Labs that use our visible spectrophotometer keep asking for a simple holder for one cuvette, in place of the multi-cell changer. It should hold the cell upright, still and square to the beam (within 1 degree, also after it has been apart for cleaning), and ship with one cell: the standard 12.5 x 12.5 x 45 mm size, 10.00 ±0.01 mm path, for 400 to 800 nm. People handle cells by the frosted sides, so leave at least 8 mm to grip, and under 4 N to put in or pull out. Cells get overfilled: spills mustn't pool, and everything gets wiped with 70% ethanol. Keep stray light down.

The compartment floor is flat, with two M4 holes 74 mm apart, tapped 6 deep. The beam crosses midway between them at right angles, 2 mm wide and 6 tall. Depending on the instrument it runs 47, 53.5 or 58.5 mm above the floor, for cells whose beam height is 8.5, 15 or 20 mm above their bottom. You have 95 mm across the beam and 40 along it, both centred on the holes, and 95 under the lid. Hands come in from above and can't work lower than 40 mm from the floor. Fitting must need no tools and leave no loose bits. The floor is on soft mounts, so stay under 250 g with the cell. It has to take a 10 N knock sideways at the top of its body without shifting.

We'd sell about 500 a year. I want a works cost of 60 euros including the cell, with any tooling paid off in the first year. We have the usual instrument maker's shop: lathes, mills, a sheet-metal corner, printers and an assembly bench. Outside we can get moulding, casting, extrusion, springs, glasswork, plating and anodising, and catalogue hardware.

The designer's answer:

**What the beam and floor fix**

Subtracting the cell beam heights from the instrument heights gives one answer: 47 − 8.5 = 53.5 − 15 = 58.5 − 20 = 38.5 mm. The cell therefore stands 38.5 mm above the compartment floor, with its top at 83.5 mm. Under the lid 11.5 mm remains. A clamp over the top would have to be opened for every cell, so the cell is held from the side.

The beam sweeps from 5.5 to 23 mm above the cell's bottom, and the light openings must cover that.

The 10 N knock acts on the body's top, 73.5 mm up: 10 × 73.5 = 735 N mm of tipping moment.

**Choosing the layout**

| Question | Chosen | Alternative | Why it loses |
|---|---|---|---|
| Holding the cell | Leaf spring on one frosted side, rigid wall opposite | Plain close pocket | It needs play to accept cells, and the cell then sits anywhere in that play |
| | | Ball plunger | Loads the glass at a point |
| Fixing to the floor | Two tall captive thumbscrews | Short knobs, 15 mm tall | On an 8 mm wing they end 23 mm up; hands stop at 40 |
| | | Star knobs, up to 21 mm across | Fit the room, but each needs a tall stem joined to it; a knurled rod is one turned piece |
| Body | Base, foot and cell block | One piece | The spring's channel is closed at the top, so it would have to be cut up through 38.5 mm of pedestal |
| Body material | Aluminium | Steel | 49 cm³ of body × 7.85 = 385 g |
| Making the body | Milling | Die casting | A 10,000 euro die, say, adds 20 euros to each of 500 holders |

**A pocket that locates on one wall**

The pocket is 12.7 mm square, giving a 12.5 mm cell 0.2 mm of play. The leaf presses the left frosted side and seats the right one on the wall. The clear windows carry no spring load. The cell sits 0.1 mm off centre, which is harmless with a 2 mm beam and a 10 mm inside width.

The block is 35 mm tall, leaving 10 mm of cell to grip. Along the beam the cell can lean by 0.2/35, or 0.33°. Drilled 2.5 mm corner reliefs keep the glass edges free and spare the cutter a sharp corner.

**The leaf's force**

The leaf is 301 stainless strip, 0.38 mm thick and 6 mm wide, tapering to 3 mm at the tip. Unloaded, its crest stands 0.88 mm inside the cell's space. From the screw head's edge to the crest is 18.5 mm, so a strip of constant width gives 3 × 193,000 × 0.0274 × 0.88/18.5³ = 2.2 N. The taper lowers this to about 2.1 N. Root stress is 2.1 × 18.5/0.144 = 270 MPa, low for hard 301.

With friction of 0.4 on two faces, sliding takes 2 × 0.4 × 2.1 = 1.7 N. The ramp raises the entry peak to an estimated 2.4 N.

**Square again after cleaning**

Two keys under the foot run in a 6.5 mm groove along the beam, with 0.08 mm of play over 22 mm: 0.21°. Two dowels 14 mm apart place the block on the foot with 0.03 mm of play: 0.12°. A second groove crosses the first and carries spills out from a 3.4 mm drain in the pocket floor. A separate foot keeps that drain a short straight hole.

**Where spills go**

A seated cell covers the drain. On a plain floor an overfill would stand in the corner reliefs, up to the light slots 3 mm above. Two gutters, 2 mm wide and 1.5 mm deep, therefore cross under the cell and join all four reliefs to the drain.

The pedestal's grooves are open at all four ends, and the front light slot can drip too. So the base has a catch all round the pedestal, 60 × 36 mm and 4 mm deep, reaching under the block, its plate and the screw heads. Less the pedestal it holds 1320 mm² × 4 mm = 5.3 ml, more than the 4.4 ml in a full cell. The pedestal is 26 mm deep along the beam, which leaves a cutter 5 mm between it and the rim.

**Thumbscrews that stay with the base**

Each wing is 8 mm thick. Its top 2 mm is tapped M4; below is a 4.5 mm bore, 6 mm deep. The screw's 5.5 mm thread is run once through the tapped land and then lives in the bore, while a 3 mm neck slides in the land. Lifted and turned back just into the land, the thread stays wholly inside the base. Seated, it stands 5.5 mm into the instrument's 6 mm thread. The 46 mm grips end 54 mm above the floor.

**Light**

The block's slots are 5 × 24 mm, at full width from 5.5 to 24.5 mm above the pocket floor. A plate on the back narrows the exit to 4 mm. That leaves 1 mm each side of the beam, against roughly 0.5 mm of accumulated play.

**Materials and processes at 500 a year**

| Piece | Material | Process | What it asks of the shape |
|---|---|---|---|
| Base | 6061-T6, black anodised | Milled from bar, two set-ups | Through grooves; a catch that a long 4 mm cutter can reach beside the pedestal |
| Foot | 6061-T6, black anodised | Milled, three set-ups | Notch that a cutter runs straight through; gutters as wide as a 2 mm cutter |
| Cell block | 6061-T6, black anodised | Milled, four set-ups | Corner reliefs; each slot cut from its own face |
| Aperture plate | 5052-H32, black anodised | Laser cut | Screw holes near the edge are drilled |
| Leaf spring | 301 stainless | Laser cut, formed | 2 mm inside bend radii |
| Thumbscrews (2) | C360 brass, blackened | Turned from rod drawn with its knurl | Knurl runs the grip's full length |
| Cell plates (5) | Borosilicate glass 3.3 | Cut, ground, fused | Flat seams, one glass |

An extruded base would use only 500 × 39 mm = 19.5 m of section a year, too little to justify a die. Fused silica is needed only for ultraviolet work, so borosilicate saves its cost. The cell's sides are ground 10.00 mm wide and space the windows over the full height. Fusing keeps glue away from the sample.

**Bought parts**

Four M3 × 10 cap screws, three M2.5 × 6 pan-head screws and two 2 × 6 dowels, all stainless.

**Order of assembly**

1. Press the dowels into the foot and screw the leaf into its notch.
2. Lower the block over the leaf and fix it from under the foot.
3. Screw on the aperture plate.
4. Set this unit on the pedestal, keys in the groove, and fix it from under the base. Small screws get threadlocker.
5. Run the thumbscrews through their lands.
6. Fuse, anneal, grind and polish the cell, then try it in the pocket.

**Check against the brief**

| Target | Verdict |
|---|---|
| 95 across, 40 along, 95 high | Met: 84 wide; 19.5 mm in front of the hole line and behind it; 83.5 high |
| Under 250 g | Met: 209 g with the cell |
| Three beam heights | Met: openings clear from 5.5 to 24.5 mm |
| Standard cell, 8 mm to grip | Met: 0.2 mm play, 10 mm proud |
| Path 10.00 ±0.01 | To be tested on ground cells |
| 400 to 800 nm | Met by borosilicate, clear from about 350 to 2000 nm |
| Within 1° | To be tested in the instrument. Keys, dowels and screw necks allow 0.52° of turn, or 0.66° with the lands' M4 cores at their widest, and the pocket 0.33° of lean; the floor's threads add to this |
| Under 4 N in and out | To be tested: estimated 2.4 N, or 3.2 N with a strong leaf |
| 10 N knock | Met by calculation: 735/19.5 = 38 N of lift shared by two screws, each clamping with roughly 300 N at 0.3 N m; the M3 pairs above see at most 10 × 43.5/6.5 = 67 N, where one stainless M3 yields above 1000 N, and the catch's 2 mm floor 735/(36 × 2²/6) = 31 MPa, against a yield of 276 MPa |
| No tools, no loose parts, hands above 40 mm | Met: grips up to 54 mm; captive screws, which come out only if lifted and turned back about 10 turns through the land |
| Spills, ethanol | Missed as worded: the catch has no outlet, so a spill pools there. The base needs a drain led clear of the instrument, or the buyer must agree to emptying by hand; no answer is in yet. Ethanol suits anodising, stainless steel and glass; the screws' blackening needs a wipe test. The gutters drain the corner reliefs under a seated cell, and the catch's 5.3 ml exceeds a full cell's 4.4 ml. Gutters and grooves are level and can hold some liquid back, so lift the holder out level, then empty and rinse it outside the instrument. Before release, a test with an overfilled cell for liquid left in the pocket, gutters and grooves, on the wings outside the catch and on the compartment floor |
| Stray light | To be tested; the leaf and small screws stay bright, and must be blackened if they show in it |
| 60 euros | Not costed. Machining hours, glasswork, finishing, bought parts and tooling spread over 500 must be added up before release. Milling without dies, drawn knurled rod and borosilicate serve it |

Weak spots:
- One degree of scatter in the leaf's bend moves its force between about 1.5 and 2.8 N. At 2.8 N, pulling the cell can lift an unfastened holder: 2.2 N against its 2.0 N weight. The bend needs a closer tolerance.
- Only friction holds the cell down.
- A half-undone thumbscrew is weak. With 15 N at its top the neck's lower end sees 15 × 54/2.65 = 306 MPa, near brass's yield. This stays open: the screws need a stronger rod.
- The base also fits turned round; the aperture plate marks the back.
- Bleach attacks the anodising.

design.py (build123d, millimetres) builds the pieces and their assembly, and ends with product, the parts list, where each made piece names the folder of its shop programs. Its other words: bodies: what moves as one, the first standing still; joins: how the copies of a body hold; joints: a tree, each at 0 in the pose drawn; holds_by: the pair that keeps a setting, or hand, or load; loose: taken away before the rest moves; flexible: thin and springy; stops: copies that meet at the end of a range; order: each copy with the way it comes from, and how far; show: about six seconds of the product at work; stands: false if it is held, hung or bolted down; mounted: what a wall, door or bench holds; comes_out: pulls right out; hosted: borne by the machine named in part_of; bends: pressed aside as the other moves; part_of: the larger machine; yearly: how many are made in a year; spec: the ratings, loads, sizes and flows of such a product.

FILE: design.py
"""Single cuvette holder with base, for a spectrophotometer. The beam runs along Y."""
from math import radians, tan

from build123d import *


# Cuvette: standard macro cell, 12.5 x 12.5 x 45, light path 10
CELL, CELL_H, PATH = 12.5, 45, 10
GLASS, ARRIS = (CELL - PATH) / 2, 0.3

# Base
BASE_L, BASE_W, WING_T, BASE_R = 84, 39, 8, 1.5
PEDESTAL_L, PEDESTAL_W, PEDESTAL_H = 32, 26, 30
CATCH_L, CATCH_W, CATCH_R, CATCH_Z = 60, 36, 3, 4  # holds spills, all round the pedestal; its floor is at CATCH_Z
GROOVE_W, GROOVE_DEPTH = 6.5, 2
RELIEF_L, RELIEF_H, RELIEF_X = 46, 2, 1.5
MOUNT_PITCH = 74
CAPTIVE_D, CAPTIVE_DEPTH = 4.5, 6  # room for the thumbscrew's thread under a tapped land
BASE_SCREW_PITCH, BASE_SEAT = 16, 25  # two cap screws up into the foot

# Cell block and foot, both measured from the pocket's axis
BLOCK_W, BLOCK_H, FRONT, BACK, BLOCK_CHAMFER, BLOCK_R = 20, 35, 12, 17, 1, 0.5
POCKET = 12.7  # standard cuvette holder, sprung
CORNER_D, CORNER_INSET = 2.5, 0.5  # reliefs, wide enough to drill from both ends
LEAD_IN = 0.5
SLOT_W, SLOT_L, SLOT_Z, SLOT_CHAMFER = 5, 24, 15, 0.3  # open to beams 8.5, 15 and 20 above the floor
CHANNEL_W, CHANNEL_H, CHANNEL_R, CHANNEL_X = 8, 23, 2.5, -6.1  # room for the leaf spring, closed above its tip
FOOT_H, REBATE_W, REBATE_H = 8.5, 3.5, 2.5
KEY_W, KEY_L, KEY_H = GROOVE_W - 0.08, 6, 1.5  # two keys in the pedestal's groove line the foot up with the beam
DRAIN_D, DRAIN_X = 3.4, 2  # from the pocket's floor into the pedestal's open groove
GUTTER_L, GUTTER_W, GUTTER_DEPTH = 18.5, 2, 1.5  # two cross under the cuvette, from the corner reliefs to the drain
NOTCH_W, NOTCH_X, NOTCH_SCREW_Z = 6.15, -7.4, 4  # keys the leaf's tail
BLOCK_SCREW_X, BLOCK_SCREW_Y, FOOT_SEAT = 6.25, 11.5, 5.5  # two cap screws up into the block

# Dowels ISO 2338 2 m6 x 6 place the block on the foot: pressed into H7 holes of the foot, a slip fit in the block
DOWEL_D, DOWEL_L, DOWEL_CHAMFER, DOWEL_X, DOWEL_Y = 2, 6, 0.2, 7, -9.5
DOWEL_SLIP, DOWEL_CORE, DOWEL_DEPTH = 2.03, 1.8, 3.5

# Aperture plate
PLATE_T, PLATE_DROP, PLATE_TOP_R, PLATE_LOW_R = 1.9, 4.5, 2.5, 1
PLATE_SCREW_X, PLATE_SCREW_Z, PLATE_CLEAR = 7.5, 18.5, 2.7  # close holes centre the aperture
APERTURE_W = 4  # trims the beam

# Leaf spring, tapered to clear its channel and drawn unloaded: the cuvette pushes its crest back 0.9, with 2.1 N
LEAF_T, LEAF_W, LEAF_TIP_W, LEAF_R = 0.38, 6, 3, 2
LEAF_END, LEAF_TAIL, LEAF_ARM, LEAF_RAMP = 3.5, 5.5, 15, 4
LEAF_LEAN, LEAF_CREST = 8, 28  # bend angles

# Thumbscrew, from brass rod that is drawn with its straight knurl
GRIP_D, GRIP_L, GRIP_CHAMFER, SHOULDER_CHAMFER = 10, 46, 0.8, 0.5
KNURL_TEETH, KNURL_DEPTH = 26, 0.4
NECK_D, GRIP_GAP = 3, 6.5  # undone, the grip stands this far above the wing
THREAD_D, THREAD_PITCH, THREAD_L, THREAD_CHAMFER = 4, 0.7, 5.5, 0.5  # M4 into the instrument's floor, tapped 6 deep or through
SHANK_L = WING_T + THREAD_L  # seated, just the thread stands out under the base

# Cap screws ISO 4762 M3 x 10 and pan-head screws ISO 7045 M2.5 x 6, with their holes
CAP_D, CAP_L, CAP_HEAD_D, CAP_HEAD_H, CAP_KEY = 3, 10, 5.5, 3, 2.5
CAP_CLEAR, CAP_BORE, CAP_CORE = 3.4, 6, 2.5
PAN_D, PAN_L, PAN_HEAD_D, PAN_HEAD_H = 2.5, 6, 5, 2.1
PAN_CLEAR, PAN_CORE = 2.9, 2.05
FOOT_TAP, BLOCK_TAP, PLATE_TAP, LEAF_TAP = 7.5, 8, 5, 6.5  # thread depths
RUN_OUT, DRILL_POINT = 1, 140  # drilled on past the tap or reamer

# Places
POCKET_Y = -3  # keeps the block, its plate and the screw heads over the catch
FLOOR_Z = PEDESTAL_H + FOOT_H
TIP_Z = WING_T + GRIP_GAP - SHANK_L  # undone, with the thread's end just started in the wing's tapped land
CELL_X = (POCKET - CELL) / 2  # the leaf holds the cuvette against the right wall
MOUNT_HOLES = [(side * MOUNT_PITCH / 2, 0) for side in (-1, 1)]
BASE_HOLES = [(0, side * BASE_SCREW_PITCH / 2) for side in (-1, 1)]
FOOT_HOLES = [(x, y - POCKET_Y) for x, y in BASE_HOLES]
BLOCK_HOLES = [(side * BLOCK_SCREW_X, BLOCK_SCREW_Y) for side in (-1, 1)]
DOWEL_HOLES = [(side * DOWEL_X, DOWEL_Y) for side in (-1, 1)]
CORNER_HOLES = [(u * (POCKET / 2 - CORNER_INSET), v * (POCKET / 2 - CORNER_INSET)) for u in (-1, 1) for v in (-1, 1)]
DRAIN_HOLE = (DRAIN_X, -POCKET_Y)
PLATE_HOLES = [(side * PLATE_SCREW_X, PLATE_SCREW_Z) for side in (-1, 1)]

STAND = (Align.CENTER, Align.CENTER, Align.MIN)
HANG = (Align.CENTER, Align.CENTER, Align.MAX)


def blind_hole(d, core, depth):
    """A tapped or reamed hole from z = 0 upward, with the drilled run-out and point beyond it."""
    end = depth + RUN_OUT
    tip = end + core / 2 / tan(radians(DRILL_POINT / 2))
    with BuildPart(mode=Mode.PRIVATE) as hole:
        with BuildSketch(Plane.XZ):
            Polygon((0, 0), (d / 2, 0), (d / 2, depth), (core / 2, depth), (core / 2, end), (0, tip), align=None)
        revolve(axis=Axis.Z)
    return hole.part


def make_base():
    with BuildPart() as base:
        Box(BASE_L, BASE_W, WING_T, align=STAND)
        fillet(base.edges().filter_by(Axis.Z), BASE_R)
        with BuildSketch(Plane.XY.offset(CATCH_Z)):
            RectangleRounded(CATCH_L, CATCH_W, CATCH_R)
        extrude(amount=WING_T - CATCH_Z, mode=Mode.SUBTRACT)
        with BuildSketch(Plane.XY.offset(CATCH_Z)):
            RectangleRounded(PEDESTAL_L, PEDESTAL_W, BASE_R)
        extrude(amount=PEDESTAL_H - CATCH_Z)
        with BuildSketch(Plane.XY.offset(PEDESTAL_H)):
            Rectangle(PEDESTAL_L, GROOVE_W)
            Rectangle(GROOVE_W, BASE_W)
        extrude(amount=-GROOVE_DEPTH, mode=Mode.SUBTRACT)
        with Locations((RELIEF_X, 0)):
            Box(RELIEF_L, BASE_W, RELIEF_H, align=STAND, mode=Mode.SUBTRACT)
        with Locations(*MOUNT_HOLES):
            Hole(THREAD_D / 2)
            Cylinder(CAPTIVE_D / 2, CAPTIVE_DEPTH, align=STAND, mode=Mode.SUBTRACT)
        with Locations(*BASE_HOLES):
            Hole(CAP_CLEAR / 2)
            Cylinder(CAP_BORE / 2, BASE_SEAT, align=STAND, mode=Mode.SUBTRACT)
    return base.part


def make_foot():
    thread, leaf_thread = blind_hole(CAP_D, CAP_CORE, FOOT_TAP), blind_hole(PAN_D, PAN_CORE, LEAF_TAP)
    dowel_hole = blind_hole(DOWEL_D, DOWEL_CORE, DOWEL_DEPTH)
    with BuildPart() as foot:
        with BuildSketch(), Locations((0, (BACK - FRONT) / 2)):
            RectangleRounded(BLOCK_W, FRONT + BACK, BLOCK_R)
        extrude(amount=FOOT_H)
        with Locations(((BLOCK_W - REBATE_W) / 2, (BACK - FRONT) / 2)):
            Box(REBATE_W, FRONT + BACK, REBATE_H, align=STAND, mode=Mode.SUBTRACT)
        with BuildSketch(Plane.YZ.offset(NOTCH_X)):
            Rectangle(NOTCH_W, FOOT_H, align=(Align.CENTER, Align.MIN))
        extrude(amount=-BLOCK_W / 2, mode=Mode.SUBTRACT)
        with Locations(*BLOCK_HOLES):
            Hole(CAP_CLEAR / 2)
            Cylinder(CAP_BORE / 2, FOOT_SEAT, align=STAND, mode=Mode.SUBTRACT)
        with Locations(DRAIN_HOLE):
            Hole(DRAIN_D / 2)
        with BuildSketch(Plane.XY.offset(FOOT_H)):
            SlotOverall(GUTTER_L, GUTTER_W, rotation=45)
            SlotOverall(GUTTER_L, GUTTER_W, rotation=-45)
        extrude(amount=-GUTTER_DEPTH, mode=Mode.SUBTRACT)
        with Locations(*FOOT_HOLES):
            Box(KEY_W, KEY_L, KEY_H, align=HANG)
        with Locations(*[(x, y, -KEY_H) for x, y in FOOT_HOLES]):
            add(thread, mode=Mode.SUBTRACT)
        with Locations(*[(x, y, FOOT_H) for x, y in DOWEL_HOLES]):
            add(dowel_hole, rotation=(180, 0, 0), mode=Mode.SUBTRACT)
        with Locations((NOTCH_X, 0, NOTCH_SCREW_Z)):
            add(leaf_thread, rotation=(0, 90, 0), mode=Mode.SUBTRACT)
    return foot.part


def make_cell_block():
    thread, plate_thread = blind_hole(CAP_D, CAP_CORE, BLOCK_TAP), blind_hole(PAN_D, PAN_CORE, PLATE_TAP)
    dowel_hole = blind_hole(DOWEL_SLIP, DOWEL_CORE, DOWEL_DEPTH)
    with BuildPart() as block:
        with Locations((0, (BACK - FRONT) / 2)):
            Box(BLOCK_W, FRONT + BACK, BLOCK_H, align=STAND)
        chamfer(block.edges().group_by(Axis.Z)[-1], BLOCK_CHAMFER)
        with BuildSketch(), Locations((0, (BACK - FRONT) / 2)):
            RectangleRounded(BLOCK_W, FRONT + BACK, BLOCK_R)
        extrude(amount=BLOCK_H, mode=Mode.INTERSECT)
        with BuildSketch():
            Rectangle(POCKET, POCKET)
            with Locations(*CORNER_HOLES):
                Circle(CORNER_D / 2)
        extrude(amount=BLOCK_H, mode=Mode.SUBTRACT)
        with BuildSketch(), Locations((CHANNEL_X, 0)):
            SlotOverall(CHANNEL_W, 2 * CHANNEL_R, rotation=90)
        extrude(amount=CHANNEL_H, mode=Mode.SUBTRACT)
        with BuildSketch(Plane.XY.offset(BLOCK_H)):
            Rectangle(POCKET + 2 * LEAD_IN, POCKET + 2 * LEAD_IN)
        extrude(amount=-LEAD_IN, taper=45, mode=Mode.SUBTRACT)
        with BuildSketch(Plane.XZ), Locations((0, SLOT_Z)):
            SlotOverall(SLOT_L, SLOT_W, rotation=90)
        extrude(amount=BACK, both=True, mode=Mode.SUBTRACT)
        chamfer(block.faces().sort_by(Axis.Y)[0].inner_wires()[0].edges(), SLOT_CHAMFER)
        with Locations(*BLOCK_HOLES):
            add(thread, mode=Mode.SUBTRACT)
        with Locations(*DOWEL_HOLES):
            add(dowel_hole, mode=Mode.SUBTRACT)
        with Locations(*[(x, BACK, z) for x, z in PLATE_HOLES]):
            add(plate_thread, rotation=(90, 0, 0), mode=Mode.SUBTRACT)
    return block.part


def make_aperture_plate():
    with BuildPart() as plate:
        with BuildSketch() as blank:
            with Locations((0, (BLOCK_H - PLATE_DROP) / 2)):
                Rectangle(BLOCK_W, BLOCK_H + PLATE_DROP)
            fillet(blank.vertices().group_by(Axis.Y)[-1], PLATE_TOP_R)
            fillet(blank.vertices().group_by(Axis.Y)[0], PLATE_LOW_R)
            with Locations((0, SLOT_Z)):
                SlotOverall(SLOT_L, APERTURE_W, rotation=90, mode=Mode.SUBTRACT)
            with Locations(*PLATE_HOLES):
                Circle(PLATE_CLEAR / 2, mode=Mode.SUBTRACT)
        extrude(amount=PLATE_T)
    return plate.part


def make_leaf_spring():
    """Origin: the screw hole, on the face that lies on the foot."""
    with BuildPart() as leaf:
        with BuildSketch(Plane.XZ):
            with BuildLine():
                tail = Line((-LEAF_T / 2, -LEAF_END), (-LEAF_T / 2, LEAF_TAIL))
                root = JernArc(tail @ 1, tail % 1, LEAF_R + LEAF_T / 2, -LEAF_LEAN)
                arm = PolarLine(root @ 1, LEAF_ARM, direction=root % 1)
                crest = JernArc(arm @ 1, arm % 1, LEAF_R + LEAF_T / 2, LEAF_CREST)
                PolarLine(crest @ 1, LEAF_RAMP, direction=crest % 1)
            trace(line_width=LEAF_T)
        extrude(amount=LEAF_W / 2, both=True)
        tip = leaf.part.bounding_box().max.Z
        with BuildSketch(Plane.YZ):
            Polygon((LEAF_W / 2, LEAF_TAIL), (LEAF_W / 2, tip), (LEAF_TIP_W / 2, tip), align=None)
            mirror(about=Plane.YZ)
        extrude(amount=LEAF_ARM, both=True, mode=Mode.SUBTRACT)
        with Locations(Plane.YZ):
            Hole(PAN_CLEAR / 2)
    return leaf.part


def make_thumbscrew():
    """Origin: the tip. The neck lets it slide, captive, in the wing's tapped land."""
    with BuildPart() as screw:
        Cylinder(THREAD_D / 2, THREAD_L, align=STAND)
        chamfer(screw.edges().filter_by(GeomType.CIRCLE), THREAD_CHAMFER)
        Cylinder(NECK_D / 2, SHANK_L, align=STAND)
        with Locations((0, 0, SHANK_L)):
            Cylinder(GRIP_D / 2, GRIP_L, align=STAND)
        rims = screw.edges().filter_by(GeomType.CIRCLE).group_by(SortBy.RADIUS)[-1]
        chamfer(rims.sort_by(Axis.Z)[0], SHOULDER_CHAMFER)
        chamfer(screw.edges().sort_by(Axis.Z)[-1], GRIP_CHAMFER)
        with BuildSketch(Plane.XY.offset(SHANK_L)), PolarLocations(GRIP_D / 2, KNURL_TEETH):
            RegularPolygon(KNURL_DEPTH, 4)
        extrude(amount=GRIP_L, mode=Mode.SUBTRACT)
    return screw.part


def glass_plate(width, height, arris=0):
    """The upper face is the cuvette's outside."""
    with BuildPart() as plate:
        Box(width, height, GLASS, align=STAND)
        if arris:
            chamfer(plate.edges().filter_by(Axis.X).group_by(Axis.Z)[-1], arris)
    return plate.part


def make_cuvette_side():
    """Its ground width spaces the windows over their whole height. Matt outside, for the fingers and the leaf."""
    return glass_plate(CELL_H, PATH)


def make_cuvette_window():
    """Lies on the edges of the sides and the bottom."""
    return glass_plate(CELL_H, CELL, ARRIS)


def make_cuvette_bottom():
    return glass_plate(PATH, PATH)


def make_dowel():
    with BuildPart() as dowel:
        Cylinder(DOWEL_D / 2, DOWEL_L, align=STAND)
        chamfer(dowel.edges().filter_by(GeomType.CIRCLE), DOWEL_CHAMFER)
    return dowel.part


def make_cap_screw():
    with BuildPart() as screw:
        Cylinder(CAP_HEAD_D / 2, CAP_HEAD_H, align=STAND)
        Cylinder(CAP_D / 2, CAP_L, align=HANG)
        with BuildSketch(Plane.XY.offset(CAP_HEAD_H)):
            RegularPolygon(CAP_KEY / 2, 6, major_radius=False)
        extrude(amount=-CAP_HEAD_H / 2, mode=Mode.SUBTRACT)
    return screw.part


def make_pan_screw():
    with BuildPart() as screw:
        Cylinder(PAN_HEAD_D / 2, PAN_HEAD_H, align=STAND)
        fillet(screw.edges().sort_by(Axis.Z)[-1], PAN_HEAD_H / 2)
        Cylinder(PAN_D / 2, PAN_L, align=HANG)
        with BuildSketch(Plane.XY.offset(PAN_HEAD_H)), PolarLocations(0, 2, angular_range=180):
            Rectangle(PAN_D, PAN_D / 4)
        extrude(amount=-PAN_HEAD_H / 2, mode=Mode.SUBTRACT)
    return screw.part


if __name__ == "__main__":
    thumbscrew, matt_side, window = make_thumbscrew(), make_cuvette_side(), make_cuvette_window()
    cap_screw, pan_screw, dowel = make_cap_screw(), make_pan_screw(), make_dowel()
    on_pedestal, on_foot = Location((0, POCKET_Y, PEDESTAL_H)), Location((0, POCKET_Y, FLOOR_Z))
    in_pocket, upright = on_foot * Location((CELL_X, 0, 0)), Location((PATH / 2, 0, CELL_H / 2), (0, 90, 0))
    assembly = Compound(children=[
        Location((0, 0, 0)) * make_base(),  # Base-1
        on_pedestal * make_foot(),  # Foot-1
        *[on_foot * Location((x, y, -DOWEL_L / 2)) * dowel for x, y in DOWEL_HOLES],  # Dowel
        on_foot * make_cell_block(),  # Cell block-1
        on_foot * Location((0, BACK + PLATE_T, 0), (90, 0, 0)) * make_aperture_plate(),  # Aperture plate-1
        on_pedestal * Location((NOTCH_X, 0, NOTCH_SCREW_Z)) * make_leaf_spring(),  # Leaf spring-1
        on_pedestal * Location((NOTCH_X - LEAF_T, 0, NOTCH_SCREW_Z), (0, -90, 0)) * pan_screw,  # Spring screw-1
        *[on_foot * Location((x, BACK + PLATE_T, z), (-90, 0, 0)) * pan_screw for x, z in PLATE_HOLES],  # Plate screw
        *[on_pedestal * Location((x, y, FOOT_SEAT), (180, 0, 0)) * cap_screw for x, y in BLOCK_HOLES],  # Block screw
        *[Location((x, y, BASE_SEAT), (180, 0, 0)) * cap_screw for x, y in BASE_HOLES],  # Base screw
        *[Location((x, y, TIP_Z)) * thumbscrew for x, y in MOUNT_HOLES],  # Thumbscrew
        in_pocket * Location((0, 0, GLASS), (180, 0, 0)) * make_cuvette_bottom(),  # Cuvette bottom-1
        *[in_pocket * Rotation(0, 0, turn) * upright * matt_side for turn in (180, 0)],  # Cuvette side
        *[in_pocket * Rotation(0, 0, turn) * upright * window for turn in (-90, 90)],  # Cuvette window
    ])

STARTED = round(360 * TIP_Z / THREAD_PITCH)  # degrees until a tip meets the instrument's floor
SEATED = round(360 * GRIP_GAP / THREAD_PITCH)  # degrees until a grip's shoulder is on the wing
UNSCREWED = -round(360 * (WING_T - TIP_Z) / THREAD_PITCH)  # degrees back, through the tapped land, until the tip leaves the wing
LIFT = BLOCK_H + 5
ALUMINIUM = {"material": "aluminium 6061-T6", "finish": "#3a3942 anodised aluminium"}
PAN = {"bought": f"ISO7045 M{PAN_D}x{PAN_L}", "finish": "stainless steel"}
CAP = {"bought": f"ISO4762 M{CAP_D}x{CAP_L}", "finish": "stainless steel"}
CELL_GLASS = "borosilicate glass 3.3"
CELL_SIDES, WINDOWS = ["Cuvette side-1", "Cuvette side-2"], ["Cuvette window-1", "Cuvette window-2"]
M4 = {"d": THREAD_D, "pitch": THREAD_PITCH}
SIDES = {"left": (1, MOUNT_HOLES[0][0]), "right": (2, MOUNT_HOLES[1][0])}
BY_THUMBSCREW = {"joint": "right screw", "grip": "Thumbscrew-2", "at": [MOUNT_PITCH / 2, 0, TIP_Z + SHANK_L + GRIP_L - GRIP_D], "hold": "Base-1",
                 "by": [["Thumbscrew-2", "Base-1"], "thread in the instrument's floor"], "source": "worked"}
BY_CUVETTE = {"joint": "cuvette", "grip": "Cuvette side-1", "at": [CELL_X, POCKET_Y, FLOOR_Z + CELL_H - 4], "hold": "Base-1",
              "by": [["Leaf spring-1", "Cuvette side-1"], ["Cuvette side-2", "Cell block-1"]], "source": "worked"}
# The leaf's 2.1 N on two dry faces, at a friction of 0.4
DRAG_IN = [[LIFT, -0.06], [19.5, -0.06], [17, 2.4], [16.5, 1.6], [0, 1.6]]  # free, up the leaf's ramp, then sliding
DRAG_OUT = [[0, 1.7], [16.5, 1.7], [19.5, 0.06], [LIFT, 0.06]]

product = {
    "name": "Single cuvette holder with base",
    "yearly": 500,
    "part_of": "spectrophotometer",
    "stands": False,
    "mounted": ["Base-1"],
    "pieces": {
        "Base": {"folder": "base", **ALUMINIUM,
                 "threads": [{"male": False, **M4, "from": [x, y, CAPTIVE_DEPTH], "to": [x, y, WING_T]} for x, y in MOUNT_HOLES]},
        "Foot": {"folder": "foot", **ALUMINIUM},
        "Cell block": {"folder": "cell_block", **ALUMINIUM},
        "Aperture plate": {"folder": "aperture_plate", **ALUMINIUM, "material": "aluminium 5052-H32"},
        "Leaf spring": {"folder": "leaf_spring", "material": "stainless spring steel 301", "finish": "stainless steel", "flexible": True},
        "Thumbscrew": {"folder": "thumbscrew", "material": "brass C360", "finish": "#353735 blackened brass",
                       "threads": [{"male": True, **M4, "from": [0, 0, 0], "to": [0, 0, THREAD_L]}]},
        "Cuvette side": {"folder": "cuvette_side", "material": CELL_GLASS, "finish": "#dfe2e8 frosted"},
        "Cuvette window": {"folder": "cuvette_window", "material": CELL_GLASS, "finish": "clear"},
        "Cuvette bottom": {"folder": "cuvette_bottom", "material": CELL_GLASS, "finish": "clear"},
        "Spring screw": PAN, "Plate screw": PAN, "Block screw": CAP, "Base screw": CAP,
        "Dowel": {"bought": f"ISO2338 {DOWEL_D}x{DOWEL_L}", "finish": "stainless steel"},
    },
    "bodies": {
        "holder": ["Base-1"],
        "cuvette": ["Cuvette bottom-1", *CELL_SIDES, *WINDOWS],
        **{f"{side} screw": [f"Thumbscrew-{n}"] for side, (n, x) in SIDES.items()},
    },
    # The cuvette's plates are fused, face on ground edge, in a furnace
    "joins": [*[[wall, "Cuvette bottom-1", "weld"] for wall in CELL_SIDES + WINDOWS], *[[a, b, "weld"] for a in CELL_SIDES for b in WINDOWS],
              ["Dowel-1", "Foot-1", "press"], ["Dowel-2", "Foot-1", "press"]],
    "joints": [
        {"name": "cuvette", "type": "slide", "on": "holder", "moves": "cuvette", "at": [CELL_X, POCKET_Y, FLOOR_Z],
         "axis": [0, 0, 1], "range": [0, LIFT], "loose": True, "holds_by": ["Leaf spring-1", "Cuvette side-1"]},
        # The thread leaves the wing's land
        *[{"name": f"{side} screw", "type": "screw", "on": "holder", "moves": f"{side} screw", "at": [x, 0, 0],
           "axis": [0, 0, -1], "pitch": THREAD_PITCH, "range": [UNSCREWED, SEATED], "hosted": True, "comes_out": True}
          for side, (n, x) in SIDES.items()],
    ],
    "stops": [
        {"joint": "cuvette", "at": 0, "between": ["Cuvette bottom-1", "Foot-1"]},
        *[{"joint": f"{side} screw", "at": SEATED, "between": [f"Thumbscrew-{n}", "Base-1"]} for side, (n, x) in SIDES.items()],
    ],
    "bends": [["Leaf spring-1", "Cuvette side-1"]],
    "order": [
        {"put": ["Base-1"]},
        {"group": "cell holder", "steps": [
            {"put": ["Foot-1"]},
            {"put": ["Dowel-1", "Dowel-2"], "from": [0, 0, 1], "travel": 10},
            {"put": ["Leaf spring-1"], "from": [-1, 0, 0], "travel": 10},
            {"put": ["Spring screw-1"], "from": [-1, 0, 0], "travel": 10},
            {"put": ["Cell block-1"], "from": [0, 0, 1], "travel": 30},
            {"put": ["Block screw-1", "Block screw-2"], "from": [0, 0, -1], "travel": 20},
            {"put": ["Aperture plate-1"], "from": [0, 1, 0], "travel": 10},
            {"put": ["Plate screw-1", "Plate screw-2"], "from": [0, 1, 0], "travel": 10}]},
        {"put": ["@cell holder"], "from": [0, 0, 1], "travel": 10},
        {"put": ["Base screw-1", "Base screw-2"], "from": [0, 0, -1], "travel": 40},
        {"put": ["Thumbscrew-1", "Thumbscrew-2"], "from": [0, 0, 1], "travel": 15},  # screwed through the tapped lands
        {"group": "cuvette", "steps": [
            {"put": ["Cuvette bottom-1"]},
            {"put": ["Cuvette side-1"], "from": [-1, 0, 0], "travel": 10},
            {"put": ["Cuvette side-2"], "from": [1, 0, 0], "travel": 10},
            {"put": ["Cuvette window-1"], "from": [0, -1, 0], "travel": 10},
            {"put": ["Cuvette window-2"], "from": [0, 1, 0], "travel": 10}]},
        {"put": ["@cuvette"], "from": [0, 0, 1], "travel": LIFT},
    ],
    "show": [
        {"move": {"left screw": SEATED, "right screw": SEATED}, "seconds": 2.5},
        {"move": {"cuvette": LIFT}, "seconds": 1.5},
        {"move": {"cuvette": 0}, "seconds": 2},
    ],
    "spec": {
        "mates": [["Cell block-1", "cuvette holder"], ["Thumbscrew-1", "M4"]],
        "wetted": ["Cuvette bottom-1", *CELL_SIDES, *WINDOWS],
        "meets": ["water", "ethanol"],
        "size": [BASE_L, None, FLOOR_Z + CELL_H],
        "grams": 209,
        "loads": [{"on": "Cell block-1", "newtons": 10, "way": [1, 0, 0], "at": [-BLOCK_W / 2, 0, FLOOR_Z + BLOCK_H]}],
        "acts": [
            {"act": "tighten thumbscrew", "from": STARTED, "to": SEATED, **BY_THUMBSCREW, "curve": [[STARTED, 3], [SEATED - 30, 5], [SEATED, 300]]},
            {"act": "put cuvette in", "from": LIFT, "to": 0, **BY_CUVETTE, "curve": DRAG_IN},
            {"act": "take cuvette out", "from": 0, "to": LIFT, **BY_CUVETTE, "curve": DRAG_OUT},
            {"act": "undo thumbscrew", "from": SEATED, "to": STARTED, **BY_THUMBSCREW, "curve": [[SEATED, 200], [SEATED - 30, 5], [STARTED, 3]]},
        ],
    },
}
